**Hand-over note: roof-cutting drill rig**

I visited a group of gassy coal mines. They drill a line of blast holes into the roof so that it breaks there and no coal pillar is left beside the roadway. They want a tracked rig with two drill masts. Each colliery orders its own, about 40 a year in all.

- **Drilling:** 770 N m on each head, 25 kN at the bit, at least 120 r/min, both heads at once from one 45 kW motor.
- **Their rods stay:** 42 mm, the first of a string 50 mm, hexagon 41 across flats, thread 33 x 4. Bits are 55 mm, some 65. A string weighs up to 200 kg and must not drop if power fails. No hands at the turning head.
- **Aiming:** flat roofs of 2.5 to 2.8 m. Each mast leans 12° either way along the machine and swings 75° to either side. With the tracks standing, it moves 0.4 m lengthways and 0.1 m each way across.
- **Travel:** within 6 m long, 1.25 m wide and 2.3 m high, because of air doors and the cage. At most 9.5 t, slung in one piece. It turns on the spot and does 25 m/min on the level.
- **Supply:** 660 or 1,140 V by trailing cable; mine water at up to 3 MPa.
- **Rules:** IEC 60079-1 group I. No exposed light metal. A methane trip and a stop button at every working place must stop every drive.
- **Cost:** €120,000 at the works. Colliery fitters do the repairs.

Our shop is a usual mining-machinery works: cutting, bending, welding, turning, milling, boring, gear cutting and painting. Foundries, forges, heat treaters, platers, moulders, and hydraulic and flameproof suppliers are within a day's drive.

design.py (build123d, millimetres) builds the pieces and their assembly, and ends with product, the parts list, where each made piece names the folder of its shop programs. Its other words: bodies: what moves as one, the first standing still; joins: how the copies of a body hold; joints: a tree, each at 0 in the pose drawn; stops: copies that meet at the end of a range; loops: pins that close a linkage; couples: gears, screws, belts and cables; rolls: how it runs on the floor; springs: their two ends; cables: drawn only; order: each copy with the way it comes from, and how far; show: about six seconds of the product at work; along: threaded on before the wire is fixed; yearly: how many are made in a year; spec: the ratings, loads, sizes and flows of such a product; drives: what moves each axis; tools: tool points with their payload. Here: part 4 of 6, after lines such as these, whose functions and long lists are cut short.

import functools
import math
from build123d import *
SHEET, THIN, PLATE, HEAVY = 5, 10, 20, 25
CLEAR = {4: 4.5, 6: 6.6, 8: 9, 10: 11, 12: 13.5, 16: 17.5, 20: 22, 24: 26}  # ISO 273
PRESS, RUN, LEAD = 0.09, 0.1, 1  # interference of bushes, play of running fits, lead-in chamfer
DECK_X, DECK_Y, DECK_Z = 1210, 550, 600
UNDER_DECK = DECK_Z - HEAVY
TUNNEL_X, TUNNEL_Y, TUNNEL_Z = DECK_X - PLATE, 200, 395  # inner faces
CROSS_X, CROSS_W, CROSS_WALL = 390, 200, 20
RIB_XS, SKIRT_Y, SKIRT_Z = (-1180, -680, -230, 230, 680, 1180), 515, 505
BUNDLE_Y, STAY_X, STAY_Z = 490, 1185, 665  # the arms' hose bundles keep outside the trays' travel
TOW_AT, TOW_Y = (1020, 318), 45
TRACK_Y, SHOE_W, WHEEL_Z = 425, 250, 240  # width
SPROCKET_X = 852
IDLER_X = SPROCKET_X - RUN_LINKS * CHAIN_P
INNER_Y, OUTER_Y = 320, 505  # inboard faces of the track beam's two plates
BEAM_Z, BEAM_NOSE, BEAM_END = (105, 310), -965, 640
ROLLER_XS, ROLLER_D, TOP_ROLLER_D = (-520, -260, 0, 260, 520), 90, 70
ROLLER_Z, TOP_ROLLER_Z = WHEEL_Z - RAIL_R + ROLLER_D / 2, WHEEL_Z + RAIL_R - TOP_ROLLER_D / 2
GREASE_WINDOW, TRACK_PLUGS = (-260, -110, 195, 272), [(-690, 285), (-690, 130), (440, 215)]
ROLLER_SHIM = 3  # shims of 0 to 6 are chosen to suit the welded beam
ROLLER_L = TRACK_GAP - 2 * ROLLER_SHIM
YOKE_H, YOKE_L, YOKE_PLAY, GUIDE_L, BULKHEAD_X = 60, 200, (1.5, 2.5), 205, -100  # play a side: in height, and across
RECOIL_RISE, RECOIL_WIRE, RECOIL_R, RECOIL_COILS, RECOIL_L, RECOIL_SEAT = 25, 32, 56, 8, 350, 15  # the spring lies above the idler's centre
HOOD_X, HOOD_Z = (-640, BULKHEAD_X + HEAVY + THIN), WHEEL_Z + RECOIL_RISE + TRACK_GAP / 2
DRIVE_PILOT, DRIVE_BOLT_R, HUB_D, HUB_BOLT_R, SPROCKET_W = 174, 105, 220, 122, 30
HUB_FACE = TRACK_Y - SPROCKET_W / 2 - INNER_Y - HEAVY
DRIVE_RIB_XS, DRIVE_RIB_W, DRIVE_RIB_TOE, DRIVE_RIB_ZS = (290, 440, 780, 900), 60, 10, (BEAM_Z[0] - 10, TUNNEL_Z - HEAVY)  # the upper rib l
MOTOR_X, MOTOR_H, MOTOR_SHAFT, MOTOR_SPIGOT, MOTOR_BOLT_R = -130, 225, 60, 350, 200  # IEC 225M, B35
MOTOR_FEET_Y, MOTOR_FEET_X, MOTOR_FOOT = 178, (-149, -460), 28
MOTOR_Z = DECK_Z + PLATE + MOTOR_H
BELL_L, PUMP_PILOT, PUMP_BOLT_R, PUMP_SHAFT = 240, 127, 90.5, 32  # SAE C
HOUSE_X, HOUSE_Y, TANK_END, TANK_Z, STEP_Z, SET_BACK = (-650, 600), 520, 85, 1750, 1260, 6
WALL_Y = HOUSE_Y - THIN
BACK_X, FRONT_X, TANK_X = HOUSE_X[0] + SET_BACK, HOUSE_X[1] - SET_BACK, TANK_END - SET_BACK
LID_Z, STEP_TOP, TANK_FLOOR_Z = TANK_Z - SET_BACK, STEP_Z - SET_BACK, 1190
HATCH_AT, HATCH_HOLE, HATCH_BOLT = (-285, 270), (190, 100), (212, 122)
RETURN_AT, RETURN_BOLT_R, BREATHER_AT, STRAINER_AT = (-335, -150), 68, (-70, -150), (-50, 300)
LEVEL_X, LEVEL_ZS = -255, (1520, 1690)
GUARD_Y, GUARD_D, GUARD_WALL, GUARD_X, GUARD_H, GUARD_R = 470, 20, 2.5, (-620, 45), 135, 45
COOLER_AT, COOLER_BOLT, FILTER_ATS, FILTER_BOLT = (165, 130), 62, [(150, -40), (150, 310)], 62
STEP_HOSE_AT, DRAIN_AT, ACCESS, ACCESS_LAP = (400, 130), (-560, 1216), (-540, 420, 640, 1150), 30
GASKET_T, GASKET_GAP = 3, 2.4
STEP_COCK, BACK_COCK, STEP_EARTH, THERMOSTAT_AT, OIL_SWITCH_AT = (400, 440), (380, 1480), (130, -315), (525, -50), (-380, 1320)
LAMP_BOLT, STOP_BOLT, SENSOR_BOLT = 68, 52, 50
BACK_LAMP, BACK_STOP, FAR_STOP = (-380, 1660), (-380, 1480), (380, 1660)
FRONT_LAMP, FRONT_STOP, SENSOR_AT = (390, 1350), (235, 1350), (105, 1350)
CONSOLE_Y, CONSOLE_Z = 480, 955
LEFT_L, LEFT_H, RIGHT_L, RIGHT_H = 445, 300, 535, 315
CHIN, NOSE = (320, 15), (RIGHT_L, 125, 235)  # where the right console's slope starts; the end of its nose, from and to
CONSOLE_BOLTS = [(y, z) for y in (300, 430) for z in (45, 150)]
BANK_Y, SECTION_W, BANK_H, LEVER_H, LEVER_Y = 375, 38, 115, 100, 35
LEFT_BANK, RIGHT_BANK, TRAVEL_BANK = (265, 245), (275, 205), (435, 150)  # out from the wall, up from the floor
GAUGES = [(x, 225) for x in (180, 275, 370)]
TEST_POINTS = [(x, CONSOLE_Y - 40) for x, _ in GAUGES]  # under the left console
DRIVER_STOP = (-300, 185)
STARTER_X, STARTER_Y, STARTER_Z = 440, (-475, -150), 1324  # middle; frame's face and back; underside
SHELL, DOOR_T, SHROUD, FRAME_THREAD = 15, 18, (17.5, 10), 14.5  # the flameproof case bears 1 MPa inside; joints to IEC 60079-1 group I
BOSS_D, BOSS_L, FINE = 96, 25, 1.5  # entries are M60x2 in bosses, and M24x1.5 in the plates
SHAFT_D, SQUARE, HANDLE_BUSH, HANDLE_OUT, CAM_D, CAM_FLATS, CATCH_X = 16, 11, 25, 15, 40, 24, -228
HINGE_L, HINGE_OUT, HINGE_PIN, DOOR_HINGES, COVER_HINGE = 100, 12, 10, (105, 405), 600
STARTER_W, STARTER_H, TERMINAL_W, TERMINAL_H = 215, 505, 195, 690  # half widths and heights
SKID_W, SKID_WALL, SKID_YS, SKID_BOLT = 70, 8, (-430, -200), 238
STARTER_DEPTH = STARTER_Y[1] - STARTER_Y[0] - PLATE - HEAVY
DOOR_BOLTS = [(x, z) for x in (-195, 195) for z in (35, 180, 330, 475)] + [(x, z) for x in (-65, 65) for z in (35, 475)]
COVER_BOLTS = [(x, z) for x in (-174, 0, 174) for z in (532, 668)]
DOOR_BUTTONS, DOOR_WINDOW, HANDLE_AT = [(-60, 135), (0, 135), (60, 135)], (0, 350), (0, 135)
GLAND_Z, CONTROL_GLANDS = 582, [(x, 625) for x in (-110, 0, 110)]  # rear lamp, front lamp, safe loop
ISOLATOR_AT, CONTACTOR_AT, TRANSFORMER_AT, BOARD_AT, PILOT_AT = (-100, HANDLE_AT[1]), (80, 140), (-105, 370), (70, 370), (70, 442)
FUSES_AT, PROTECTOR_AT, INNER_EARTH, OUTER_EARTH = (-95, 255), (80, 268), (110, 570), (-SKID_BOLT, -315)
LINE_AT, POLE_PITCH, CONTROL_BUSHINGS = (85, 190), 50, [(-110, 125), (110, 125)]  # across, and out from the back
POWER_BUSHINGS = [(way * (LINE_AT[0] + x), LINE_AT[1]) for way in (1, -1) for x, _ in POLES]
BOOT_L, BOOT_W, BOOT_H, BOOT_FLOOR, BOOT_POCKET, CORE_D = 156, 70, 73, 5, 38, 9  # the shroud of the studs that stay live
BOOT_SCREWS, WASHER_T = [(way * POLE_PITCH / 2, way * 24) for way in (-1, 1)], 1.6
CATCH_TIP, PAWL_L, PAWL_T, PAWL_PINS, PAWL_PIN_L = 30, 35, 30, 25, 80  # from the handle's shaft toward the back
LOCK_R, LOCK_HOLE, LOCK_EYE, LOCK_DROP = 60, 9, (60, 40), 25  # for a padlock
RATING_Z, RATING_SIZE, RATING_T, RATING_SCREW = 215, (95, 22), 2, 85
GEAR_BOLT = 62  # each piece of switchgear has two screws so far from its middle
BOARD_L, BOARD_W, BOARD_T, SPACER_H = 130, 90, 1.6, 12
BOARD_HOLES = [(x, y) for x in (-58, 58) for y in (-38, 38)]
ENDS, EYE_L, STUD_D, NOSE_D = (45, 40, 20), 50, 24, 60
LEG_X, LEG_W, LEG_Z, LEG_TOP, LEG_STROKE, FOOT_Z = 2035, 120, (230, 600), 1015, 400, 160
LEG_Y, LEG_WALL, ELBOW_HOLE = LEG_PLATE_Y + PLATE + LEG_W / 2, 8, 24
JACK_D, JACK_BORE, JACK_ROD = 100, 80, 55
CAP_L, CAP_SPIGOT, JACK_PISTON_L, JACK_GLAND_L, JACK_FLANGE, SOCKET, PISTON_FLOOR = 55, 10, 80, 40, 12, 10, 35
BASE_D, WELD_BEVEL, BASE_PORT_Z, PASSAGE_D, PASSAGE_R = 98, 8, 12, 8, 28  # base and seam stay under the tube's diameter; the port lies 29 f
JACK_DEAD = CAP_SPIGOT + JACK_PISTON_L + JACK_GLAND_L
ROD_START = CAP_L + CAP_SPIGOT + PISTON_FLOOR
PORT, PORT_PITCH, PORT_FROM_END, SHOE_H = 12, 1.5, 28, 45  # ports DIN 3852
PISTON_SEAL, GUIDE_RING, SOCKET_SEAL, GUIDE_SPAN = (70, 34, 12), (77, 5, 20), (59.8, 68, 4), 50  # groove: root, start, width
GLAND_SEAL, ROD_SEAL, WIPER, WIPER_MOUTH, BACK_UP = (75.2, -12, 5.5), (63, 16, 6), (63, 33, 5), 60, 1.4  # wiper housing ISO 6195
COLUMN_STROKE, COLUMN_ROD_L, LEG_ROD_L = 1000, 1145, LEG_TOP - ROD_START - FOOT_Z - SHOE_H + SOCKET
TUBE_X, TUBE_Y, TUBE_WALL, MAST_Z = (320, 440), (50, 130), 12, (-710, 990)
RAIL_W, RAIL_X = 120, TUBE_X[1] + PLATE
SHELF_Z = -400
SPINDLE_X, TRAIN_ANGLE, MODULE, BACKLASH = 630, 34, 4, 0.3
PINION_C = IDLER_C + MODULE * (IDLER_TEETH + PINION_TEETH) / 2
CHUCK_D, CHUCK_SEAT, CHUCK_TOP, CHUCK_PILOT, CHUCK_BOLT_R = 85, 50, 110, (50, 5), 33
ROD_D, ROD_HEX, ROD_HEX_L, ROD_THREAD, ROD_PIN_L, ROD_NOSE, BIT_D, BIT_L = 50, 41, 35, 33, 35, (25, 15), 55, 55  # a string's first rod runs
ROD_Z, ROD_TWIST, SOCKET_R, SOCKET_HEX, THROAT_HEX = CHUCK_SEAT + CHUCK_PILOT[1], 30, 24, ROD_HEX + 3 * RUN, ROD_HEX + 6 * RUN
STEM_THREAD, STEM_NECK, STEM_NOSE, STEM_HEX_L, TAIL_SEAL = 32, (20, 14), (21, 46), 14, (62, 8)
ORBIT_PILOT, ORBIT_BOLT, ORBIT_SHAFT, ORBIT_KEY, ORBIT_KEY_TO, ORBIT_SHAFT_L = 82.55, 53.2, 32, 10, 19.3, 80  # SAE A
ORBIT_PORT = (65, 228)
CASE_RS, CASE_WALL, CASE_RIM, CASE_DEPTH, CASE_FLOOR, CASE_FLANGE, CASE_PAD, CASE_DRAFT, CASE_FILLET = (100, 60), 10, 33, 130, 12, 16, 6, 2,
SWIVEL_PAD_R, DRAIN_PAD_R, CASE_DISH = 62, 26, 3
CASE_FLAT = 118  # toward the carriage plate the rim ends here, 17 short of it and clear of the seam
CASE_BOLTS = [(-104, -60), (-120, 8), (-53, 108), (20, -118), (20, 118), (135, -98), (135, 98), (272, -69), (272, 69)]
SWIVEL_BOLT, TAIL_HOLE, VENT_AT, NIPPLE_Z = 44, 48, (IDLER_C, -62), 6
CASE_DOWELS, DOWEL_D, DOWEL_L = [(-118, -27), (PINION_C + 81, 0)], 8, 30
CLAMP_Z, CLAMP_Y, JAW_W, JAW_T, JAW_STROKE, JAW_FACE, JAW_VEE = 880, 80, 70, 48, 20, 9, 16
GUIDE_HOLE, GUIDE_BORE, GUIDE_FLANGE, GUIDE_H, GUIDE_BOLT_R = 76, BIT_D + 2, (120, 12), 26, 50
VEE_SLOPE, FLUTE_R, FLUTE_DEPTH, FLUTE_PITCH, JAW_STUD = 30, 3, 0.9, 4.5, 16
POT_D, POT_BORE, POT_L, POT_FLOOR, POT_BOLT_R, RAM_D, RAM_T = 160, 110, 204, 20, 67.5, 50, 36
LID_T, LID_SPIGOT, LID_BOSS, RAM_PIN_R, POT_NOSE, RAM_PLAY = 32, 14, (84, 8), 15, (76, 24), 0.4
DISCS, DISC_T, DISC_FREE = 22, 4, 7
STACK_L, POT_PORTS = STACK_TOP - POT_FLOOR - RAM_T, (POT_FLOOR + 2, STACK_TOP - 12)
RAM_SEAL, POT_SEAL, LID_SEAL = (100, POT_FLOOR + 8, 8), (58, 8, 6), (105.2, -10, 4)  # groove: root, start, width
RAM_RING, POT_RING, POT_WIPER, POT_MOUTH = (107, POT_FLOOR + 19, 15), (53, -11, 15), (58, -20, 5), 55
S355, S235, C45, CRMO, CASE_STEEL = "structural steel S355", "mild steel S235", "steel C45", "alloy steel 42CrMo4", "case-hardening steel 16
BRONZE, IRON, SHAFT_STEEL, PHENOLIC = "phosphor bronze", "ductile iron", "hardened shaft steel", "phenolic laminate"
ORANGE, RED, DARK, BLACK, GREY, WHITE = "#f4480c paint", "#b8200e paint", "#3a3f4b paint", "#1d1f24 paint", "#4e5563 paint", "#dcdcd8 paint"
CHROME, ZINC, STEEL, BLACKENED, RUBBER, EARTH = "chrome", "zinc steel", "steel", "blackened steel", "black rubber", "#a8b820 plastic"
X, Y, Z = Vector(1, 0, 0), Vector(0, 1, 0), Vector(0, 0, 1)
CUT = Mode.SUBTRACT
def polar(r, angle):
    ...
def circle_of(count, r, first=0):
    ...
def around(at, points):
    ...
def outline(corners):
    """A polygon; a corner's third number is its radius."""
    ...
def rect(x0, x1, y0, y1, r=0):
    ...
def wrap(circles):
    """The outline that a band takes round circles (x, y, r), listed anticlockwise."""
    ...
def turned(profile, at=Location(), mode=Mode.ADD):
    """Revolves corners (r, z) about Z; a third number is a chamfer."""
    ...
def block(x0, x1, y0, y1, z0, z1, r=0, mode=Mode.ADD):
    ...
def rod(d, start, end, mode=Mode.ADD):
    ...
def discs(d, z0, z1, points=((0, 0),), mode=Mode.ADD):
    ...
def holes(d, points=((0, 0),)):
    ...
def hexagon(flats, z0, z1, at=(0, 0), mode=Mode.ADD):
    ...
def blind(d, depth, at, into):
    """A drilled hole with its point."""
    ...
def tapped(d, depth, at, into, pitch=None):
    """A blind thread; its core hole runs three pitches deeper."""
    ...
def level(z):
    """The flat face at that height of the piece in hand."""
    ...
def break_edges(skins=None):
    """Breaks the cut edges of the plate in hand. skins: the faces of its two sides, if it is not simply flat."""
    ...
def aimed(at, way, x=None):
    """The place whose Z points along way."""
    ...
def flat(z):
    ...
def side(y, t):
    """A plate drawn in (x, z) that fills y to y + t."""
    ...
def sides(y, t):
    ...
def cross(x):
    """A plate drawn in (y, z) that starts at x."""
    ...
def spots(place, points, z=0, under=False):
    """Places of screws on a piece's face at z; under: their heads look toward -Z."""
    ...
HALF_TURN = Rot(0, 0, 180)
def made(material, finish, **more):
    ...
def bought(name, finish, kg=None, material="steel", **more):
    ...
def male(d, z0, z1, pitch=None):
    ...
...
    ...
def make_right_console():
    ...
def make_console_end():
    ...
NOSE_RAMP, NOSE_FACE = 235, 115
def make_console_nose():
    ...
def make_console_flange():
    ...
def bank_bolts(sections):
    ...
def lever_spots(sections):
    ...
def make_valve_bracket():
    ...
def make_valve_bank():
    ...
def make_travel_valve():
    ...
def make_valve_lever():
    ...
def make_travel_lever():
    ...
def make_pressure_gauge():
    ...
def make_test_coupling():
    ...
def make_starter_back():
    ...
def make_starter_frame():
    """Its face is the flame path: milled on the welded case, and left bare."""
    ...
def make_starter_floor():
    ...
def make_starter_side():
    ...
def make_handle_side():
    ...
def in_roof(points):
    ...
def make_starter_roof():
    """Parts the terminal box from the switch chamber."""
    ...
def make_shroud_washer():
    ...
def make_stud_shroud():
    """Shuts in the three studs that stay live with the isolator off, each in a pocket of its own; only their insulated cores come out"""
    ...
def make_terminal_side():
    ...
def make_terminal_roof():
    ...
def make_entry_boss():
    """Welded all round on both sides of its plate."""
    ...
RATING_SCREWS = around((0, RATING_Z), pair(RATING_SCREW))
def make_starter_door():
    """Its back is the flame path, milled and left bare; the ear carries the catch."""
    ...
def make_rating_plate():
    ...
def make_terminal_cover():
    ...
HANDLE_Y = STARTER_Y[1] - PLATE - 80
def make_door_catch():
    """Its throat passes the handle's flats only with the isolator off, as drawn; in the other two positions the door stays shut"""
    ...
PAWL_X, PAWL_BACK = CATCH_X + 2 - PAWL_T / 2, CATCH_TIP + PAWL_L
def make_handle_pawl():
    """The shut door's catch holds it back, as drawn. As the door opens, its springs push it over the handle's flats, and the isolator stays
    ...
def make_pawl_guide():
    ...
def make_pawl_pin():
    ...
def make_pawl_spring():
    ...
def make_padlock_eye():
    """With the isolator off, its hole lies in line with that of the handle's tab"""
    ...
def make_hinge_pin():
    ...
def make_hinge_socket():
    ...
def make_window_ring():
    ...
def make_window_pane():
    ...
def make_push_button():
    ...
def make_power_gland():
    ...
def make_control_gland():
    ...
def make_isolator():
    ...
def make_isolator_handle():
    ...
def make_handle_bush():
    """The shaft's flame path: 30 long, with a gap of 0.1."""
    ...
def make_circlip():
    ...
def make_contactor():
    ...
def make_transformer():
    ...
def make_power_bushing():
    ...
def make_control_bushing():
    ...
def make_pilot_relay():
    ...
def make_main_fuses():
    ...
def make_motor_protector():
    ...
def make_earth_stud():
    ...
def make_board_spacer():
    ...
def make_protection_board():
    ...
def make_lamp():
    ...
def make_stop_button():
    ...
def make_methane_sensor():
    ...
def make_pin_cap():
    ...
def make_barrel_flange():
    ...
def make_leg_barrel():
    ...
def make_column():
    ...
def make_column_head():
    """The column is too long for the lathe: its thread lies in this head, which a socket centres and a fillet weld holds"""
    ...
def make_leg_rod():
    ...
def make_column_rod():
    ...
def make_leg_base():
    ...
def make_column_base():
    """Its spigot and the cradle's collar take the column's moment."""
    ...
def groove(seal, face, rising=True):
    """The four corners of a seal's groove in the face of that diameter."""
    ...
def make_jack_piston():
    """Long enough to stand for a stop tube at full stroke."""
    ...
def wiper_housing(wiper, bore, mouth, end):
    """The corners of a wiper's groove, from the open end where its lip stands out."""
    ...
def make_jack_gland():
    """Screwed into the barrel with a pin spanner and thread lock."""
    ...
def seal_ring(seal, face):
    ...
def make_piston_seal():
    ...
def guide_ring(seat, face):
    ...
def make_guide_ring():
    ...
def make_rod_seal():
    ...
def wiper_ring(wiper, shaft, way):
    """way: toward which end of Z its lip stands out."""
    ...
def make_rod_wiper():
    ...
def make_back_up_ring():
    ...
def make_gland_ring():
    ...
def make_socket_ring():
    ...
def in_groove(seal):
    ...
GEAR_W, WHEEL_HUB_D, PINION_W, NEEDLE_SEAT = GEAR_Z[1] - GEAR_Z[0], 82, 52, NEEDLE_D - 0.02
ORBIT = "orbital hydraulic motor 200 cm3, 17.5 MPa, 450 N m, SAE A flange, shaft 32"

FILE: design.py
@bought(ORBIT, ORANGE, 14, "cast iron")
def make_drill_motor():
    with BuildPart() as p:
        extrude(wrap([(0, ORBIT_BOLT, 14), (0, 0, 48), (0, -ORBIT_BOLT, 14), (0, 0, 48)]), 18)
        turned([(0, -6), (ORBIT_PILOT / 2 - 0.02, -6, LEAD), (ORBIT_PILOT / 2 - 0.02, 0), (40, 0), (40, 75), (0, 75)])
        block(-62, 62, -42, 42, 75, 185, 22)
        block(-65, 65, -52, 52, 185, 265, 18)
        for x in (-24, 24):
            rod(30, (x, 0, ORBIT_PORT[1]), (x, *ORBIT_PORT))  # ports G1/2
        rod(30, (0, 0, ORBIT_PORT[1]), (88, 0, ORBIT_PORT[1]))  # relief valve
        holes(CLEAR[12], upright_pair(ORBIT_BOLT))
        turned([(0, -6), (19.05, -6), (19.05, 89.9), (32.1, 89.9), (32.1, 160.1), (0, 160.1)], mode=CUT)
    return p.part


@bought(ORBIT, STEEL, 3, threads=female(8, 0.5 - ORBIT_SHAFT_L, 20 - ORBIT_SHAFT_L))
def make_drill_motor_shaft():
    shoulder = PINION_W - ORBIT_SHAFT_L
    with BuildPart() as p:
        turned([(0, shoulder), (19, shoulder), (19, 90), (32, 90), (32, 160), (0, 160)])
        keyed(ORBIT_SHAFT - 0.02, ORBIT_KEY - 0.02, ORBIT_KEY_TO - 0.4, 0.5 - ORBIT_SHAFT_L, shoulder)
        blind(8, 20, (0, 0, 0.5 - ORBIT_SHAFT_L), Z)
    return p.part


def case_section(grow, z):
    return flat(z) * wrap([(0, 0, CASE_RS[0] + grow), (PINION_C, 0, CASE_RS[1] + grow)])


def lean(depth):
    return depth * math.tan(math.radians(CASE_DRAFT))


def case_hollow(top, mode=Mode.ADD):
    floor = CASE_DEPTH - CASE_FLOOR
    loft([case_section(lean(top), top), case_section(-lean(floor), -floor)], mode=mode)
    fillet(level(-floor).outer_wire().edges(), 3 * CASE_FILLET)
    turned([(0, -floor), (SWIVEL_PAD_R, -floor), (SWIVEL_PAD_R - 2 * CASE_DISH, -floor - CASE_DISH), (0, -floor - CASE_DISH)], mode=mode)  # dished over the swivel's pad, for an even wall

def case_body(stock=0):
    """The oil pan, its rim on z = 0; stock lies on the rim and on the pads of swivel and drain."""
    loft([case_section(CASE_RIM + lean(stock), stock), case_section(CASE_RIM - lean(CASE_FLANGE), -CASE_FLANGE)])
    relief = outline([(CASE_FLAT + lean(20), 20), (CASE_FLAT - lean(20), -20), (2 * CASE_FLAT, -20), (2 * CASE_FLAT, 20)])
    extrude(Rot(0, 0, 180 - TRAIN_ANGLE) * (Plane.XZ * relief), CASE_RS[0], both=True, mode=CUT)
    loft([case_section(CASE_WALL, -CASE_FLANGE), case_section(CASE_WALL - lean(CASE_DEPTH - CASE_FLANGE), -CASE_DEPTH)])
    fillet(level(-CASE_FLANGE).inner_wires()[0].edges(), CASE_FILLET)
    fillet(level(-CASE_DEPTH).edges(), 3 * CASE_FILLET + CASE_WALL)
    for x, r in ((0, SWIVEL_PAD_R), (PINION_C, DRAIN_PAD_R)):
        turned([(0, -CASE_DEPTH), (r, -CASE_DEPTH), (r - CASE_PAD - stock, -CASE_DEPTH - CASE_PAD - stock), (0, -CASE_DEPTH - CASE_PAD - stock)], Pos(x, 0))


PAD_THREADS = pair(SWIVEL_BOLT) + [(PINION_C, 0)]


@made(IRON, ORANGE)
def make_gear_case():
    with BuildPart() as p:
        case_body()
        case_hollow(0, CUT)
        discs(CLEAR[10], -CASE_FLANGE, 0, CASE_BOLTS, CUT)
        discs(DOWEL_D + RUN / 2, -CASE_FLANGE, 0, CASE_DOWELS, CUT)
        holes(TAIL_HOLE)
        discs(TAIL_SEAL[0], -CASE_DEPTH - CASE_PAD, TAIL_SEAL[1] - CASE_DEPTH - CASE_PAD, mode=CUT)
        holes(10, PAD_THREADS)
    return p.part


@bought(f"ISO2338 {DOWEL_D}x{DOWEL_L}", STEEL)
def make_case_dowel():
    with BuildPart() as p:
        turned([(0, 0), (DOWEL_D / 2, 0, 0.8), (DOWEL_D / 2, DOWEL_L, 0.8), (0, DOWEL_L)])
    return p.part


@bought("vent plug M10 with relief valve", "brass", 0.02, "brass", threads=male(10, 0, -10))
def make_vent_plug():
    with BuildPart() as p:
        hexagon(14, 0, 6)
        turned([(0, -10), (5, -10), (5, 6), (7, 8), (7, 16, 2), (0, 16)])
    return p.part


SWIVEL, PAD_Z = "stainless water swivel M24x1.5 with its own bearings, 4 MPa", SHELF_Z - CASE_DEPTH - CASE_PAD
SWIVEL_TOP, SWIVEL_END, STEM_SEAL, SHOULDER_L = -STEM_HEX_L - 4, -85, (16.2, STEM_NOSE[1] - 8, 4), 50


@bought(SWIVEL, BLACK, 1.2, "stainless steel 304")
def make_water_swivel():
    """Hangs on its stem; its two arms lie loosely round the shoulder screws, which only keep it from turning."""
    with BuildPart() as p:
        extrude(flat(SWIVEL_TOP - 10) * wrap([(SWIVEL_BOLT, 0, 13), (0, 0, 34), (-SWIVEL_BOLT, 0, 13), (0, 0, 34)]), 10)
        turned([(0, SWIVEL_END), (29, SWIVEL_END, 5), (29, SWIVEL_TOP), (0, SWIVEL_TOP)])
        holes(13, pair(SWIVEL_BOLT))
        turned([(0, SWIVEL_END), (5, SWIVEL_END), (5, -60.1), (21.1, -60.1), (21.1, -39.9), (16.05, -39.9), (16.05, SWIVEL_TOP), (0, SWIVEL_TOP)], mode=CUT)
    return p.part


@bought(SWIVEL, STEEL, 0.55, "stainless steel 304", threads=male(24, STEM_NECK[1], STEM_THREAD - 4, FINE))
def make_swivel_stem():
    neck, nose = STEM_NECK[0] / 2, STEM_NOSE[0] - RUN
    with BuildPart() as p:
        hexagon(36, -STEM_HEX_L, 0)
        turned([(0, -60), (21, -60), (21, -40), (16, -40), (16, 0), (neck, 0), (neck, STEM_NECK[1]), (12, STEM_NECK[1]), (12, STEM_THREAD - 4), (nose / 2, STEM_THREAD - 4),
                *groove(STEM_SEAL, nose), (nose / 2, STEM_NOSE[1], LEAD), (0, STEM_NOSE[1])])
        holes(10)
    return p.part


@bought("ORING 16x3", RUBBER, material="rubber NBR")
def make_stem_ring():
    return o_ring(16)


@bought("ISO4026 M6x12", BLACKENED)
def make_stem_lock():
    with BuildPart() as p:
        turned([(0, -12), (3, -12, 0.6), (3, 0), (0, 0)])
        hexagon(3, -4.7, 0, mode=CUT)
    return p.part


@bought("shoulder screw ISO 7379 12x50 M10", BLACKENED, threads=male(10, 0, -16))
def make_shoulder_screw():
    return shoulder_screw(SHOULDER_L)


ROD_LS, ROD_SEAT = {"left": 370, "right": 230}, (20.2, -ROD_PIN_L - 11, 4)


def drill_rod(length):
    """Its pin hangs free in the spindle, and screws into the box of the next rod."""
    nose, pin, neck = ROD_NOSE[0] / 2, ROD_THREAD / 2, (ROD_HEX - 2 * RUN) / 2
    with BuildPart() as p:
        hexagon(ROD_HEX, 0, ROD_HEX_L)
        turned([(0, -ROD_PIN_L - ROD_NOSE[1]), (nose, -ROD_PIN_L - ROD_NOSE[1], LEAD), *groove(ROD_SEAT, 2 * nose), (nose, -ROD_PIN_L), (pin, -ROD_PIN_L, 2), (pin, 0), (neck, 0),
                (neck, CHUCK_TOP - ROD_Z + 5), (ROD_D / 2, CHUCK_TOP - ROD_Z + 20), (ROD_D / 2, length), (0, length)])
        holes(12)
        discs(ROD_THREAD, length - ROD_PIN_L - 5, length, mode=CUT)
        discs(ROD_NOSE[0] + RUN, length - ROD_PIN_L - ROD_NOSE[1] - 3, length, mode=CUT)
    return p.part


def rod_box(length):
    return female(ROD_THREAD, length, length - ROD_PIN_L - 5, pitch=4)


@bought("drill rod 50 x 370, hardened hexagon 41, rod thread 33x4, for 1200 N m", "#4a3c3a paint", threads=rod_box(ROD_LS["left"]))
def make_drill_rod():
    return drill_rod(ROD_LS["left"])


@bought("starter rod 50 x 230, hardened hexagon 41, rod thread 33x4, for 1200 N m", "#4a3c3a paint", threads=rod_box(ROD_LS["right"]))
def make_starter_rod():
    return drill_rod(ROD_LS["right"])


@bought("diamond bit 55, rod thread 33x4", "#4a3c3a paint", threads=male(ROD_THREAD, 0, 5 - ROD_PIN_L, 4))
def make_drill_bit():
    with BuildPart() as p:
        turned([(6, 5 - ROD_PIN_L), (ROD_THREAD / 2, 5 - ROD_PIN_L, 2), (ROD_THREAD / 2, 0), (ROD_D / 2, 0), (ROD_D / 2, 10), (BIT_D / 2, 18), (BIT_D / 2, BIT_L - 8), (15, BIT_L), (6, BIT_L)])
        with Locations((0, 0, BIT_L)), PolarLocations(25, 3):
            Box(22, 16, 90, mode=CUT)  # flushing gaps between the cutters
    return p.part


@bought("ORING 20x3", RUBBER, material="rubber NBR")
def make_rod_ring():
    return o_ring(20)


# ---------------------------------------------------------------- Rod clamp: its pots and pistons have z = 0 on the cheek's outer face

# Springs shut it with 13 kN a jaw on the string's rods of 42, which holds the string four times over. Oil under the pistons opens it for a bit of 65; oil behind them
# adds 105 kN to break a rod joint.

POT_BOLTS, GUIDE_BOLTS = circle_of(4, POT_BOLT_R, 45), circle_of(4, GUIDE_BOLT_R, 45)
RAM_NOSE = JAW_FACE + JAW_T - CLAMP_Y - HEAVY


@made(S355, ORANGE)
def make_clamp_cheek():
    with BuildPart() as p:
        extrude(wrap([(RAIL_X, CLAMP_Z - 105, 0), (SPINDLE_X, CLAMP_Z, POT_D / 2 + 8), (RAIL_X, MAST_Z[1] + PLATE, 0)]), HEAVY)
        break_edges()
        holes(POT_NOSE[0] + 0.5, [(SPINDLE_X, CLAMP_Z)])
        holes(12, around((SPINDLE_X, CLAMP_Z), POT_BOLTS))
    return p.part


@made(S355, ORANGE)
def make_jaw_guide():
    with BuildPart() as p:
        extrude(rect(RAIL_X, SPINDLE_X + 60, -CLAMP_Y, CLAMP_Y), PLATE)
        holes(GUIDE_HOLE, [(SPINDLE_X, 0)])
        break_edges()
        holes(10, around((SPINDLE_X, 0), GUIDE_BOLTS))
    return p.part


@made(CRMO, BLACKENED)
def make_guide_bush():
    """Leads bit and first rod while the hole is collared, and keeps the rods off jaws and plates. A wear piece, centred on the bit before its screws are
    tightened; a bit of 65 has its own"""
    bore, r, (flange, t), end = GUIDE_BORE / 2, GUIDE_HOLE / 2 - 1, GUIDE_FLANGE, 2 - PLATE
    with BuildPart() as p:
        turned([(r - 2, end), (r, end, 0.5), (r, 0), (flange / 2, 0, LEAD), (flange / 2, t, LEAD), (r, t), (r, GUIDE_H, LEAD), (bore, GUIDE_H, 3), (bore, end + 12)])
        holes(12, GUIDE_BOLTS)
    return p.part


VEE_DEPTH = JAW_VEE * math.tan(math.radians(VEE_SLOPE))
FLUTE_Z = JAW_T - VEE_DEPTH + (FLUTE_R - FLUTE_DEPTH) / math.cos(math.radians(VEE_SLOPE))
FLUTES = [(math.copysign(x, k), FLUTE_Z + z) for k in range(-3, 4) for x, z in [polar(abs(k) * FLUTE_PITCH, VEE_SLOPE)]]


@made(CRMO, BLACKENED, threads=female(JAW_STUD, 0, 23))
def make_clamp_jaw():
    """Its back on z = 0, the vee along Y; the flutes leave teeth that bite rods of 34 to 50."""
    half = JAW_W / 2 - 0.5
    with BuildPart() as p:
        block(-half, half, -half, half, 0, JAW_T)
        extrude(Plane.XZ * outline([(-JAW_VEE, JAW_T), (0, JAW_T - VEE_DEPTH), (JAW_VEE, JAW_T)]), JAW_W, both=True, mode=CUT)
        for x, z in FLUTES:
            rod(2 * FLUTE_R, (x, -JAW_W, z), (x, JAW_W, z), CUT)
        tapped(JAW_STUD, 23, (0, 0, 0), Z)
    return p.part


STUD_END, STUD_RELIEF, RAM_END = RAM_NOSE - 20, (JAW_STUD - 3, RAM_NOSE - 4, 4), POT_FLOOR + RAM_T + DISCS * DISC_FREE


@made(CRMO, CHROME, threads=male(JAW_STUD, STUD_END, STUD_RELIEF[1]))
def make_clamp_piston():
    """Screwed into the jaw with a pin spanner and thread lock. Ram and stem are hardened; the stem is as long as the free springs."""
    ram, d, top = RAM_D / 2, POT_BORE - RAM_PLAY, POT_FLOOR + RAM_T
    with BuildPart() as p:
        turned([(0, STUD_END), (JAW_STUD / 2, STUD_END, 1.5), *groove(STUD_RELIEF, JAW_STUD)[:3], (ram, RAM_NOSE, 2), (ram, POT_FLOOR), (40, POT_FLOOR), (40, POT_FLOOR + 4),
                (d / 2, POT_FLOOR + 4, LEAD), *groove(RAM_SEAL, d), *groove(RAM_RING, d), (d / 2, top, 0.5), (ram, top), (ram, RAM_END, 2), (0, RAM_END)])
        for x, y in pair(RAM_PIN_R):
            blind(6, 8, (x, y, RAM_END), -Z)
    return p.part


@made(C45, ORANGE)
def make_clamp_pot():
    nose, bore = POT_NOSE[0] / 2, RAM_D + RAM_PLAY
    with BuildPart() as p:
        turned([(nose, -POT_NOSE[1], LEAD), (nose, 0), (POT_D / 2, 0, LEAD), (POT_D / 2, POT_L, LEAD), (POT_BORE / 2, POT_L, 2), (POT_BORE / 2, POT_FLOOR), (bore / 2, POT_FLOOR, LEAD),
                *groove(POT_SEAL, bore, False), *groove(POT_RING, bore, False), *wiper_housing(POT_WIPER, bore, POT_MOUTH, -POT_NOSE[1])[::-1]])
        holes(CLEAR[12], POT_BOLTS)
        for z in POT_PORTS:
            rod(PORT, (0, -POT_D / 2, z), (0, 16 - POT_D / 2, z), CUT)
            blind(PORT - PORT_PITCH, (POT_D - POT_BORE) / 2 + 3, (0, -POT_D / 2, z), Y)
    return p.part


@made(S355, ORANGE)
def make_pot_lid():
    """The stem runs into its recess, and stops on the floor of it."""
    d, floor, recess = POT_BORE - RUN, RAM_END + JAW_STROKE - POT_L, RAM_D / 2 + 1
    with BuildPart() as p:
        turned([(0, floor), (recess, floor), (recess, -LID_SPIGOT, 0.5), (d / 2, -LID_SPIGOT, LEAD), *groove(LID_SEAL, d), (d / 2, 0), (POT_D / 2, 0, 0.5), (POT_D / 2, LID_T, 2),
                (LID_BOSS[0] / 2, LID_T), (LID_BOSS[0] / 2, LID_T + LID_BOSS[1], 3), (0, LID_T + LID_BOSS[1])])
        holes(CLEAR[12], POT_BOLTS)
    return p.part


@bought("ORING 105x3", RUBBER, material="rubber NBR")
def make_lid_ring():
    return o_ring(105)


@bought("compact piston seal 110x100x8 with two anti-extrusion rings, 40 MPa", RUBBER, material="rubber NBR")
def make_clamp_seal():
    return seal_ring(RAM_SEAL, POT_BORE + 1.5)


@bought("rod seal 50x58x6", RUBBER, material="rubber NBR")
def make_ram_seal():
    return seal_ring(POT_SEAL, RAM_D - 1.2)


@bought("rod wiper 50x58x5", RUBBER, material="rubber NBR")
def make_ram_wiper():
    return wiper_ring(POT_WIPER, RAM_D, -1)


@bought("guide strip 15 x 1.5 for a rod of 50, resin-bonded fabric, scarf cut", "#5a4a30 plastic", material=PHENOLIC, flexible=True)
def make_ram_guide():
    return guide_ring(POT_RING, RAM_D + RUN / 2)


@bought("guide strip 15 x 1.5 for a bore of 110, resin-bonded fabric, scarf cut", "#5a4a30 plastic", material=PHENOLIC, flexible=True)
def make_clamp_guide():
    return guide_ring(RAM_RING, POT_BORE - RUN / 2)


@bought("disc spring stack, 22 x DIN 2093 100x51x4, free length 154, 10.6 kN as fitted", BLACKENED, 4, "spring steel")
def make_disc_springs():
    count, t = DISCS, DISC_T
    step = STACK_L / count
    inner = [(25.5, k * step + (step - t) * (k % 2 == 0)) for k in range(count)]
    with BuildPart() as p:
        for k, (r, z) in enumerate(inner):
            rim = k * step + (step - t) * (k % 2)
            turned([(r, z), (r + 1, z), (49, rim), (50, rim), (50, rim + t), (49, rim + t), (r + 1, z + t), (r, z + t)])
    return p.part


# ---------------------------------------------------------------- How it goes together

PLACES, BODIES, JOINS = {}, {"chassis": []}, []
JOINTS, DRIVES, STOPS, LOOPS, COUPLES, SPRINGS, TOOLS, ORDER = [], [], [], [], [], [], [], []


def rounded(vector):
    return [round(v, 4) + 0 for v in vector]


class Bench:
    """A group that is built aside, step by step, in its own frame."""

    def __init__(self, name, body, frame=Location()):
        self.name, self.body, self.frame, self.steps = name, body, frame, []

    def point(self, *at):
        return rounded((self.frame * Pos(*at)).position)

    def way(self, vector):
        return rounded((self.frame * Pos(*vector)).position - self.frame.position)

    def copy(self, make, place, body=None):
        places = PLACES.setdefault(make.piece, [])
        places.append(self.frame * place)
        name = f"{make.piece}-{len(places)}"
        BODIES.setdefault(body or self.body, []).append(name)
        return name

    def step(self, names, way, travel):
        """way: where it comes from, or a list of straight moves outward from its place."""
        if isinstance(way, list):
            self.steps.append({"put": names, "path": [self.way(move) for move in way]})
        else:
            self.steps.append({"put": names, "from": self.way(way), "travel": travel})

    def put(self, make, place, way=None, travel=400, body=None, **joins):
        """Without a way, a piece comes along its own Z. joins: weld=[copies], press=[copies]."""
        name = self.copy(make, place, body)
        self.step([name], way or (place * Pos(Z)).position - place.position, travel)
        JOINS.extend([name, other, kind] for kind, others in joins.items() for other in others)
        return name

    def fasten(self, make, places, travel=100, body=None, way=None):
        """Screws, nuts and the like that all come along their own Z."""
        names = [self.copy(make, place, body) for place in places]
        self.step(names, way or (places[0] * Pos(Z)).position - places[0].position, travel)
        return names

    def spring_on(self, make, places, body=None):
        """Split rings, which are opened and let into their grooves."""
        for place in places:
            self.steps.append({"put": [self.copy(make, place, body)], "in_place": "opened"})

    def unit(self, parts, place, way, travel=400):
        """A bought unit: (piece, body) for each of its parts, and the turn of a part that is turned."""
        names = [self.copy(make, place * Rot(0, 0, sum(turn)), body) for make, body, *turn in parts]
        self.step(names, way, travel)
        return names

    def take(self, other, way, travel=800):
        ORDER.append({"group": other.name, "steps": other.steps})
        self.step(["@" + other.name], way, travel)

    def joint(self, name, kind, on, at, axis, span=None, moves=None):
        JOINTS.append({"name": name, "type": kind, "on": on, "moves": moves or name, "at": self.point(*at), "axis": self.way(axis), **({"range": list(span)} if span else {})})

    def slide(self, name, on, at, axis, span, ends, moves=None):
        """ends: the two copies that meet at each end of the stroke."""
        self.joint(name, "slide", on, at, axis, span, moves)
        STOPS.extend({"joint": name, "at": end, "between": list(between)} for end, between in zip(span, ends))

    def pin(self, make, x, z, half):
        """A headed pin along Y with its cap and bolt."""
        self.put(make, aimed((x, half, z), Y), travel=2 * half + 60)
        self.put(make_pin_cap, aimed((x, -half, z), -Y), travel=60)
        self.put(bolt(16, 35), aimed((x, -half - THIN, z), -Y), travel=60)


def drive(joint, by, rated, peak, speed, brake=True):
    DRIVES.append({"joint": joint, "by": list(by), "rated": rated, "peak": peak, "speed": speed, "brake": brake})


rig = Bench("rig", "chassis")
SIDES = {"near": -1, "far": 1}
ARMS = {"right": Location(), "left": HALF_TURN}
WHEELS = []


def build_chassis():
    """MAG welded in a jig, then painted."""
    floor = rig.put(make_tunnel_floor, flat(TUNNEL_Z - HEAVY))
    walls = [rig.put(make_tunnel_wall, place, Z, weld=[floor]) for place in sides(TUNNEL_Y, HEAVY)]
    beams = [rig.put(make_cross_beam, aimed((x, -INNER_Y, TUNNEL_Z - HEAVY - CROSS_W / 2), Y), -Z, weld=[floor]) for x in (-CROSS_X, CROSS_X)]
    collars = [rig.put(make_tunnel_collar, turn * cross(TUNNEL_X), weld=[floor, *walls]) for turn in ARMS.values()]
    deck = rig.put(make_deck, flat(UNDER_DECK), weld=walls + collars)
    for turn, wall in zip(ARMS.values(), walls):
        ribs = [rig.put(make_deck_rib, turn * cross(x - PLATE / 2), (turn * Pos(Y)).position, weld=[deck, wall]) for x in RIB_XS]
        skirt = rig.put(make_deck_skirt, turn * side(SKIRT_Y, PLATE), (turn * Pos(Y)).position, weld=[deck, *ribs])
        rig.put(make_hose_guard, Pos(0, (turn * Pos(Y)).position.Y * (SKIRT_Y - 30), SKIRT_Z), -Z, weld=[skirt])
        for s, place in zip((1, -1), sides(TOW_Y, HEAVY)):
            rig.put(make_tow_lug, turn * place, -Z, weld=[floor])
            rig.put(make_hose_stay, turn * Pos(0, s * BUNDLE_Y) * cross(STAY_X), Z, weld=[deck])
    for y in (-MOTOR_FEET_Y, MOTOR_FEET_Y):
        rig.put(make_motor_rail, Pos(MOTOR_X, y, DECK_Z), weld=[deck])
    for name, s in SIDES.items():
        b = Bench(f"{name} track beam", "chassis")
        inner = b.put(make_inner_track_plate, sides(INNER_Y, HEAVY)[s < 0])
        _, top_rib = [b.put(make_drive_rib, aimed((0, s * INNER_Y, z + PLATE * (s > 0)), -Z * s), -Y * s, weld=[inner]) for z in DRIVE_RIB_ZS]
        roof = b.put(make_track_roof, Pos(0, s * TRACK_Y, BEAM_Z[1] - SHEET - THIN), Y * s, weld=[inner])
        bulkhead = b.put(make_track_bulkhead, aimed((BULKHEAD_X, s * TRACK_Y, WHEEL_Z), X), Y * s, weld=[inner, roof])
        hood = b.put(make_spring_hood, Pos(0, s * TRACK_Y, HOOD_Z), Y * s, weld=[inner, bulkhead])
        guides = lambda y: [aimed((BEAM_NOSE + 35, s * y, WHEEL_Z + way * (YOKE_H + PLATE) / 2), X) for way in (-1, 1)]
        for place in guides(INNER_Y + HEAVY + PLATE / 2):
            b.put(make_idler_guide, place, Y * s, weld=[inner])
        lid = Bench(f"{name} outer plate", "chassis")
        outer = lid.put(make_outer_track_plate, sides(OUTER_Y, HEAVY)[s < 0])
        for place in guides(OUTER_Y - PLATE / 2):
            lid.put(make_idler_guide, place, -Y * s, weld=[outer])
        b.take(lid, Y * s)
        b.put(make_hood_wall, sides(OUTER_Y, THIN)[s < 0], Y * s, weld=[outer, hood])
        rig.take(b, Y * s)
        JOINS.extend([[outer, roof, "weld"], [outer, bulkhead, "weld"], [top_rib, beams[-1], "weld"], *[[inner, beam, "weld"] for beam in beams]])


def build_crawler(name, s):
    out = Y * s
    across = lambda x, y, z: aimed((x, s * y, z), out, X * -s)
    inward = lambda x, y, z: aimed((x, s * y, z), -out)
    rig.unit([(make_tensioner, None), (make_recoil_spring, None)], aimed((IDLER_X + YOKE_L, s * TRACK_Y, WHEEL_Z + RECOIL_RISE), X, out * 3 - Z), [-X * 56, -Z * 350])
    _, idler = rig.unit([(make_idler_yoke, None), (make_track_idler, f"{name} idler")], aimed((IDLER_X, s * TRACK_Y, WHEEL_Z), -Y), -X, 600)
    rig.put(nut(STUD_D), aimed((BULKHEAD_X + HEAVY, s * TRACK_Y, WHEEL_Z + RECOIL_RISE), X), [X * 35, -Z * 200])
    wheels = {f"{name} idler": (idler, IDLER_X, WHEEL_Z)}
    for k, x in enumerate(ROLLER_XS, 1):
        _, roller = rig.unit([(make_roller_shaft, None), (make_track_roller, f"{name} roller {k}")], across(x, TRACK_Y, ROLLER_Z), -Z, 150)
        wheels[f"{name} roller {k}"] = (roller, x, ROLLER_Z)
    rig.fasten(make_roller_shim, [Pos(x, s * TRACK_Y, ROLLER_Z) * place for x in ROLLER_XS for place in sides(ROLLER_L / 2, ROLLER_SHIM)], way=-Z)
    rig.fasten(bolt(16, 50), [across(x, OUTER_Y + HEAVY, ROLLER_Z) for x in ROLLER_XS])
    rig.fasten(make_track_plug, [across(x, OUTER_Y + HEAVY, z) for x, z in TRACK_PLUGS])
    _, carrier = rig.unit([(make_carrier_shaft, None), (make_carrier_roller, f"{name} carrier")], across(0, TRACK_Y, TOP_ROLLER_Z), out)
    wheels[f"{name} carrier"] = (carrier, 0, TOP_ROLLER_Z)
    rig.fasten(bolt(16, 50), [inward(x, INNER_Y, z) for x, z in ROLLER_HOLES + [(0, TOP_ROLLER_Z)]], 150)
    track, seat = f"{name} track", across(SPROCKET_X, INNER_Y + HEAVY, WHEEL_Z)
    motor = rig.unit([(make_travel_motor, None), (make_travel_hub, track)], seat, out)
    rig.fasten(screw(16, 45), spots(seat, DRIVE_BOLTS, -HEAVY, True), way=[-out * 225, X * 600])
    sprocket = rig.put(make_sprocket, aimed((SPROCKET_X, s * TRACK_Y + SPROCKET_W / 2, WHEEL_Z), -Y), out, body=track)
    rig.fasten(screw(12, 45), spots(seat, HUB_BOLTS, HUB_FACE + SPROCKET_W), 150, track)
    chain = rig.copy(make_track_chain, aimed((0, s * TRACK_Y, WHEEL_Z), -Y))
    rig.steps.append({"put": [chain], "in_place": "wound"})
    rig.joint(track, "hinge", "chassis", (SPROCKET_X, s * TRACK_Y, WHEEL_Z), Y)
    drive(track, motor, 6300, 6700, 168)  # the motor shifts to 63 cm3 under load; a turn on the spot takes 5600 N m
    for joint, (wheel, x, z) in wheels.items():
        rig.joint(joint, "hinge", "chassis", (x, s * TRACK_Y, z), Y)
        COUPLES.append({"follows": joint, "drive": track, "between": [wheel, sprocket], "belt": chain})
    WHEELS.append([track, sprocket])


def build_power_pack():
    seat = aimed((MOTOR_X, 0, MOTOR_Z), X)
    b = Bench("power pack", "chassis")
    motor = b.unit([(make_motor, None), (make_motor_rotor, "pump drive")], seat, Z)
    b.put(make_coupling, seat, body="pump drive")
    b.put(make_bell_housing, seat)
    for (y, z), place in zip(MOTOR_BOLTS, spots(seat, MOTOR_BOLTS, -22, True)):
        b.put(bolt(16, 40), place, [-X * 42, Vector(0, y, z)])
    b.unit([(make_pump, None), (make_pump_shaft, "pump drive")], seat * flat(BELL_L), X)
    b.fasten(screw(16, 40), spots(seat, PUMP_BOLTS, BELL_L + 20), 520)
    rig.take(b, Z)
    for s in SIDES.values():
        rig.fasten(bolt(16, 45), [Pos(MOTOR_X + x, s * MOTOR_FEET_Y, DECK_Z + PLATE + MOTOR_FOOT) for x in MOTOR_FEET_X], way=[Z * 48, Y * s * 450])
    rig.joint("pump drive", "hinge", "chassis", (MOTOR_X, 0, MOTOR_Z), X)
    drive("pump drive", motor, 290, 640, 8880, False)


def build_housing():
    b = Bench("housing", "chassis")
    far = b.put(make_far_wall, side(WALL_Y, THIN))
    back = b.put(make_motor_wall, cross(BACK_X), -Y, weld=[far])
    floor = b.put(make_tank_floor, flat(TANK_FLOOR_Z), -Y, 1100, weld=[far, back])
    wall = b.put(make_tank_wall, cross(TANK_X - THIN), X, weld=[far, floor])
    b.put(make_tank_baffle, side(-THIN / 2, THIN), Z, 600, weld=[back, floor, wall])
    front = b.put(make_pump_wall, cross(FRONT_X - THIN), X, weld=[far])
    step = b.put(make_step_plate, flat(STEP_TOP - THIN), X, 600, weld=[far, wall, front])
    near = b.put(make_near_wall, side(-HOUSE_Y, THIN), -Y, weld=[back, floor, wall, front, step])
    lid = b.put(make_tank_lid, flat(LID_Z - THIN), weld=[far, near, back, wall])
    for k, place in enumerate(FOOT_PLACES):
        b.put(make_housing_foot, place, X * (-1 if k < 2 else 1), weld=[back if k < 2 else front])
    for y in (-GUARD_Y, GUARD_Y):
        b.put(make_top_rail, aimed((GUARD_X[0], y, LID_Z), -Y), Z, weld=[lid])
    for y in SKID_YS:
        b.put(make_starter_skid, aimed((STARTER_X - SKID_BOLT - 20, y, STEP_TOP + SKID_W / 2), X), Z, weld=[step])
    b.put(make_lamp_bracket, cross(FRONT_X - 2 * THIN), Z, weld=[step])
    for at, along in ((BACK_LAMP, Y), (BACK_STOP, Z), (FAR_STOP, Y), (BACK_COCK, Z)):
        b.put(make_mounting_pad, aimed((BACK_X, *at), -X, along), weld=[back])
    for make, z in ((make_strainer_gasket, 0), (make_strainer, GASKET_GAP)):
        b.put(make, Pos(*STRAINER_AT, TANK_FLOOR_Z + THIN + z), [Z * 80, -X * 150, Z * 700])
    b.put(make_ring_nut, aimed((*STRAINER_AT, TANK_FLOOR_Z), -Z), travel=700)
    b.put(make_suction_valve, Pos(*STRAINER_AT, TANK_FLOOR_Z + THIN + GASKET_GAP - STUB_L), -Z, 700)
    b.fasten(bolt(8, 25), spots(side(WALL_Y, THIN), ACCESS_STUDS, THIN), 40)
    rig.take(b, Z, 1200)
    for foot in FOOT_PLACES:
        rig.fasten(bolt(16, 40), spots(foot, FOOT_HOLES, PLATE), way=[Z * 60, X * math.copysign(100, foot.position.X), Y * math.copysign(400, foot.position.Y)])
    hatch, top = Pos(*HATCH_AT, LID_Z), Pos(*RETURN_AT, LID_Z)
    rig.put(make_hatch_gasket, hatch)
    rig.put(make_tank_hatch, hatch * flat(GASKET_GAP))
    rig.put(make_return_filter, top, travel=500)
    rig.fasten(bolt(10, 22), spots(hatch, HATCH_BOLTS, GASKET_GAP + THIN) + spots(top, RETURN_BOLTS, 12), 200)
    rig.put(make_breather, Pos(*BREATHER_AT, LID_Z))
    level = aimed((LEVEL_X, -HOUSE_Y, sum(LEVEL_ZS) / 2), -Y)
    rig.put(make_level_gauge, level)
    rig.fasten(make_hollow_bolt, spots(level, upright_pair((LEVEL_ZS[1] - LEVEL_ZS[0]) / 2), 16))
    rig.put(make_drain_plug, aimed((DRAIN_AT[0], HOUSE_Y, DRAIN_AT[1]), Y))
    rig.put(make_access_cover, side(HOUSE_Y, SHEET), Y)
    rig.fasten(bolt(8, 16), spots(side(HOUSE_Y, SHEET), [spot for spot in ACCESS_BOLTS if spot not in ACCESS_STUDS], 0, True))
    rig.fasten(nut(8), spots(side(HOUSE_Y, SHEET), ACCESS_STUDS, 0, True))
    rig.put(make_oil_switch, aimed((BACK_X, *OIL_SWITCH_AT), -X))
    rig.put(make_earth_stud, Pos(*STEP_EARTH, STEP_TOP), travel=700)
    for make, at, points in [(make_oil_cooler, COOLER_AT, COOLER_BOLTS)] + [(make_pressure_filter, at, upright_pair(FILTER_BOLT)) for at in FILTER_ATS]:
        rig.put(make, Pos(*at, STEP_TOP), travel=700)
        rig.fasten(bolt(10, 22), spots(Pos(*at, STEP_TOP), points, 12), 700)
    back, front = (lambda at: aimed((BACK_X - THIN, *at), -X, -Y)), (lambda at: aimed((FRONT_X - THIN, *at), X))
    for make, place, points in ((make_lamp, back(BACK_LAMP), pair(LAMP_BOLT)), (make_lamp, front(FRONT_LAMP), pair(LAMP_BOLT)), (make_stop_button, back(BACK_STOP), upright_pair(STOP_BOLT)),
                                (make_stop_button, back(FAR_STOP) * Rot(0, 0, 90), upright_pair(STOP_BOLT)),  # lies over the water cock
                                (make_stop_button, front(FRONT_STOP), upright_pair(STOP_BOLT)), (make_methane_sensor, front(SENSOR_AT), upright_pair(SENSOR_BOLT)),
                                (make_water_cock, back(BACK_COCK), upright_pair(STOP_BOLT)), (make_water_cock, Pos(*STEP_COCK, STEP_TOP), upright_pair(STOP_BOLT)),
                                (make_thermostat, Pos(*THERMOSTAT_AT, STEP_TOP), upright_pair(STOP_BOLT))):
        rig.put(make, place)
        rig.fasten(bolt(8, 16), spots(place, points, 8), 150)


CONSOLES = {"right": Pos(FRONT_X, 0, CONSOLE_Z), "left": Pos(BACK_X, 0, CONSOLE_Z) * HALF_TURN}

def build_console(name):
    b = Bench(f"{name} console", "chassis", CONSOLES[name])
    tray = b.put(make_right_console if name == "right" else make_left_console, Location())
    for place in (cross(0), aimed((THIN, 0, 0), -X, -Y)):
        b.put(make_console_flange, place, Z, weld=[tray])
    x, z = RIGHT_BANK if name == "right" else LEFT_BANK
    seats = [(Pos(x, s * BANK_Y, z) * Rot(0, 0, 90 - 90 * s), make_valve_bank, make_valve_lever, 6, tray) for s in SIDES.values()]
    if name == "right":
        nose = aimed((NOSE[0] - 3, 0, NOSE[1] + 2), -X, Z)
        end = b.put(make_console_nose, nose, X, weld=[tray])
        seats.append((Pos(NOSE[0] - 3 - SHEET - (CONSOLE_Y - SHEET - BANK_Y), 0, TRAVEL_BANK[1]) * Rot(0, 0, -90), make_travel_valve, make_travel_lever, 2, end))
    else:
        b.put(make_console_end, cross(LEFT_L - 2 * SHEET), X, weld=[tray])
    for seat, *_, carrier in seats:
        b.put(make_valve_bracket, seat * flat(-THIN), weld=[carrier])
    outward = Vector(b.way(X))
    rig.take(b, outward)
    on = beside(rig, "chassis", b.frame)
    for s in SIDES.values():
        on.fasten(bolt(10, 20), spots(cross(THIN), [(s * y, z) for y, z in CONSOLE_BOLTS]), way=[X * 45, -Y * s * 230, X * 100, Z * 700] if name == "right" else [X * 45, Z * 260, X * 60, Z * 700])
    for x, z in GAUGES:
        on.put(make_pressure_gauge, aimed((x, CONSOLE_Y, z), Y))
        on.put(nut(12), aimed((x, CONSOLE_Y - SHEET, z), -Y), [-Y * 250, Z * 700])
    if name == "left":
        on.fasten(make_test_coupling, spots(Location(), TEST_POINTS, 0, True), 60)
        on.fasten(nut(12), spots(Location(), TEST_POINTS, SHEET), way=[Z * 60, -Y * 250, Z * 700])
    for seat, valve, handle, sections, _ in seats:
        on.put(valve, seat)
        on.fasten(bolt(10, 25), spots(seat, bank_bolts(sections), 15), 300)
        on.fasten(handle, spots(seat, lever_spots(sections), BANK_H), 200)
    if name == "right":
        stop = nose * Pos(NOSE_FACE / 2 + 10, DRIVER_STOP[0]) * Rot(0, 180, 0)
        on.put(make_stop_button, stop)
        on.fasten(bolt(8, 25), spots(stop, upright_pair(STOP_BOLT), 8), 150)
        on.fasten(nut(8), spots(stop, upright_pair(STOP_BOLT), -SHEET, True), way=[-X * 30, Z * 500])


STARTER = Pos(STARTER_X, 0, STARTER_Z)
PANEL, DOOR = aimed((0, STARTER_Y[1] - PLATE, 0), -Y), aimed((0, STARTER_Y[0], 0), -Y)


def build_starter():
    b = Bench("starter", "chassis", STARTER)
    middle = Pos(0, STARTER_Y[1] - PLATE - STARTER_DEPTH / 2, 0)
    floor = b.put(make_starter_floor, Location())
    back = b.put(make_starter_back, PANEL * flat(-PLATE), Z, weld=[floor])
    walls = [b.put(make, middle * cross(x), Z, 700, weld=[floor, back]) for make, x in ((make_handle_side, 5 - STARTER_W), (make_starter_side, STARTER_W - 5 - SHELL))]
    roof = b.put(make_starter_roof, middle * flat(STARTER_H - SHELL), weld=[back, *walls])
    cheeks = [b.put(make_terminal_side, middle * cross(x), Z, weld=[back, roof]) for x in (5 - TERMINAL_W, TERMINAL_W - 5 - SHELL)]
    top = b.put(make_terminal_roof, middle * flat(TERMINAL_H - 5 - SHELL), weld=[back, *cheeks])
    entries = [middle * aimed((s * (TERMINAL_W - 5 - SHELL), 0, GLAND_Z), X * s) for s in (-1, 1)]
    for place, cheek in zip(entries, cheeks):
        b.put(make_entry_boss, place, weld=[cheek])
    frame = b.put(make_starter_frame, DOOR * flat(-HEAVY), weld=[floor, roof, top, *walls, *cheeks])
    hinges = [Pos(x + HINGE_OUT, STARTER_Y[0], z) for x, z in [(STARTER_W, z) for z in DOOR_HINGES] + [(TERMINAL_W, COVER_HINGE)]]
    for place in hinges:
        b.put(make_hinge_pin, place, X, weld=[frame])
    b.put(make_pawl_guide, Pos(PAWL_X, 0, HANDLE_AT[1]) * side(STARTER_Y[1], PLATE), Y, weld=[back])
    b.put(make_padlock_eye, aimed((5 - STARTER_W - LOCK_EYE[0], HANDLE_Y, HANDLE_AT[1] + LOCK_R + LOCK_DROP), Y), -X, weld=[walls[0]])
    handle = aimed((5 - STARTER_W, HANDLE_Y, HANDLE_AT[1]), -X, Y)
    b.put(make_handle_bush, handle, press=[walls[0]])
    b.put(make_pilot_relay, PANEL * Pos(*PILOT_AT), [-Y * 15, -Z * 100, -Y * 400])
    b.fasten(screw(6, 16), spots(PANEL * Pos(*PILOT_AT), pair(GEAR_BOLT), 6), way=[-Y * 70, -Z * 60, -Y * 400])
    for make, at, points in ((make_isolator, ISOLATOR_AT, upright_pair(GEAR_BOLT)), (make_contactor, CONTACTOR_AT, upright_pair(GEAR_BOLT)),
                             (make_transformer, TRANSFORMER_AT, upright_pair(GEAR_BOLT)), (make_main_fuses, FUSES_AT, pair(GEAR_BOLT)), (make_motor_protector, PROTECTOR_AT, pair(GEAR_BOLT))):
        b.put(make, PANEL * Pos(*at))
        b.fasten(screw(6, 16), spots(PANEL * Pos(*at), points, 6), 400)
    b.put(make_earth_stud, PANEL * Pos(*INNER_EARTH))
    board = PANEL * Pos(*BOARD_AT)
    b.fasten(make_board_spacer, spots(board, BOARD_HOLES), 400)
    b.put(make_protection_board, board * flat(SPACER_H))
    b.fasten(screw(4, 8), spots(board, BOARD_HOLES, SPACER_H + BOARD_T), 400)
    for make, points in ((make_control_bushing, CONTROL_BUSHINGS), (make_power_bushing, POWER_BUSHINGS)):
        b.fasten(make, spots(middle * flat(STARTER_H - SHELL), in_roof(points), 0, True), way=[-Z * 110, -Y * 400])
    shroud = middle * Pos(*in_roof([LINE_AT])[0], STARTER_H - SHELL - BOOT_H)
    b.put(make_stud_shroud, shroud, [-Z * 60, -Y * 400])
    b.fasten(make_shroud_washer, spots(shroud, BOOT_SCREWS, 0, True), way=[-Z * 10, -Y * 400])
    b.fasten(screw(6, 80), spots(shroud, BOOT_SCREWS, -WASHER_T, True), way=[-Z * 90, -Y * 400])
    b.put(make_isolator_handle, handle)
    b.spring_on(make_circlip, [handle])
    pins = [aimed((PAWL_X, HANDLE_Y + PAWL_BACK, HANDLE_AT[1] + way * PAWL_PINS), Y) for way in (-1, 1)]
    b.put(make_handle_pawl, Pos(0, HANDLE_Y, HANDLE_AT[1]) * cross(PAWL_X - PAWL_T / 2), -X)
    b.fasten(make_pawl_spring, pins, way=-X)
    b.fasten(make_pawl_pin, pins, 120)
    for place in entries:
        b.put(make_power_gland, place * flat(BOSS_L))
    b.fasten(make_control_gland, spots(PANEL, CONTROL_GLANDS, -PLATE, True))
    door, cover = Bench("starter door", "chassis", STARTER), Bench("terminal cover", "chassis", STARTER)
    leaves = [door.put(make_starter_door, DOOR)] * 2 + [cover.put(make_terminal_cover, DOOR)]
    door.put(make_entry_boss, DOOR * Pos(*DOOR_WINDOW), weld=leaves[:1])
    door.put(make_door_catch, Pos(0, HANDLE_Y, HANDLE_AT[1]) * cross(CATCH_X - THIN), -X, weld=leaves[:1])
    for bench, leaf, place in zip((door, door, cover), leaves, hinges):
        bench.put(make_hinge_socket, place, X, weld=[leaf])
    door.fasten(make_push_button, spots(DOOR, DOOR_BUTTONS, DOOR_T))
    door.put(make_rating_plate, DOOR * flat(DOOR_T))
    door.fasten(screw(4, 8), spots(DOOR, RATING_SCREWS, DOOR_T + RATING_T))
    door.unit([(make_window_ring, None), (make_window_pane, None)], DOOR * Pos(*DOOR_WINDOW, BOSS_L), -Y)
    for bench, hinge in ((door, hinges[0]), (cover, hinges[2])):
        b.take(bench, [Z * 35, -Y * 400])
        b.steps[-1]["turn"] = {"at": b.point(*hinge.position), "axis": [0, 0, 1], "angle": 80}
    b.fasten(screw(10, 20), spots(DOOR, DOOR_BOLTS + COVER_BOLTS, DOOR_T - SHROUD[1]))
    rig.take(b, [Z * 10, -Y * 800])
    for x in (-SKID_BOLT, SKID_BOLT):
        rig.fasten(bolt(12, 40), [STARTER * Pos(x, y, SHELL) for y in SKID_YS], way=[Z * 45, X * math.copysign(20, x), -Y * 400])
        rig.fasten(nut(12), [STARTER * aimed((x, y, -SKID_WALL), -Z) for y in SKID_YS], way=[-Z * 20, X * math.copysign(45, x), -Y * 400])
    rig.put(make_earth_stud, STARTER * Pos(*OUTER_EARTH, SHELL), [Z * 15, -X * 30, -Y * 400])


def build_jack(name, on, frame, column, more=None):
    """A jack along the frame's Z, its base on z = 0 and the base's port toward +X. Gives its group and the places of the port by its gland and of its rod's end."""
    stroke, barrel_piece, rod_piece, rod_l = (COLUMN_STROKE, make_column, make_column_rod, COLUMN_ROD_L) if column else (LEG_STROKE, make_leg_barrel, make_leg_rod, LEG_ROD_L)
    b, inner, head = Bench(name, on, frame), Bench(f"{name} rod", name, frame), Bench(f"{name} gland", on, frame)
    mouth = more * flat(CAP_L + stroke + JACK_DEAD)
    tube_copy = b.put(barrel_piece, more * flat(CAP_L))
    b.put(*((make_column_head, mouth) if column else (make_barrel_flange, flat(LEG_TOP - LEG_Z[1] - 2 * PLATE))), weld=[tube_copy])  # the bore is honed after this weld
    base = b.put(make_column_base if column else make_leg_base, Location(), -Z, weld=[tube_copy])
    rod_copy = inner.put(rod_piece, flat(ROD_START))
    plug = Bench(f"{name} piston", name, frame * flat(CAP_L + CAP_SPIGOT))
    piston = plug.put(make_jack_piston, Location())
    plug.put(make_socket_ring, in_groove(SOCKET_SEAL))
    inner.take(plug, -Z)
    inner.put(screw(20, 40), aimed((0, 0, CAP_L + CAP_SPIGOT + 21), -Z))
    inner.put(make_piston_seal, flat(CAP_L + CAP_SPIGOT), -Z)
    inner.spring_on(make_guide_ring, [flat(CAP_L + CAP_SPIGOT + z) for z in (0, GUIDE_SPAN)])
    b.take(inner, Z, stroke + 200)
    gland = head.put(make_jack_gland, mouth)
    head.spring_on(make_back_up_ring, [mouth])
    head.put(make_gland_ring, mouth * flat(-BACK_UP / 2) * in_groove(GLAND_SEAL), -Z)
    head.put(make_rod_seal, mouth, -Z)
    head.put(make_rod_wiper, mouth)
    b.take(head, Z, 500)
    b.slide(name, on, (0, 0, CAP_L + stroke), Z, (0, stroke), [(piston, base), (piston, gland)])
    drive(name, (tube_copy, rod_copy), *((30000, 35000, 60) if column else (50000, 80000, 30)))
    return b, mouth * aimed((JACK_D / 2, 0, -PORT_FROM_END), X, Z), flat(ROD_START + rod_l - SOCKET)


def beside(bench, body, frame):
    """Goes on at the same bench, with another body and frame."""
    other = Bench(bench.name, body, frame)
    other.steps = bench.steps
    return other


LOCK_VALVE = aimed((BASE_D / 2, 0, BASE_PORT_Z), X, Z)


def leg_place(s):
    return aimed((LEG_X, s * LEG_Y, LEG_TOP), -Z, -X)
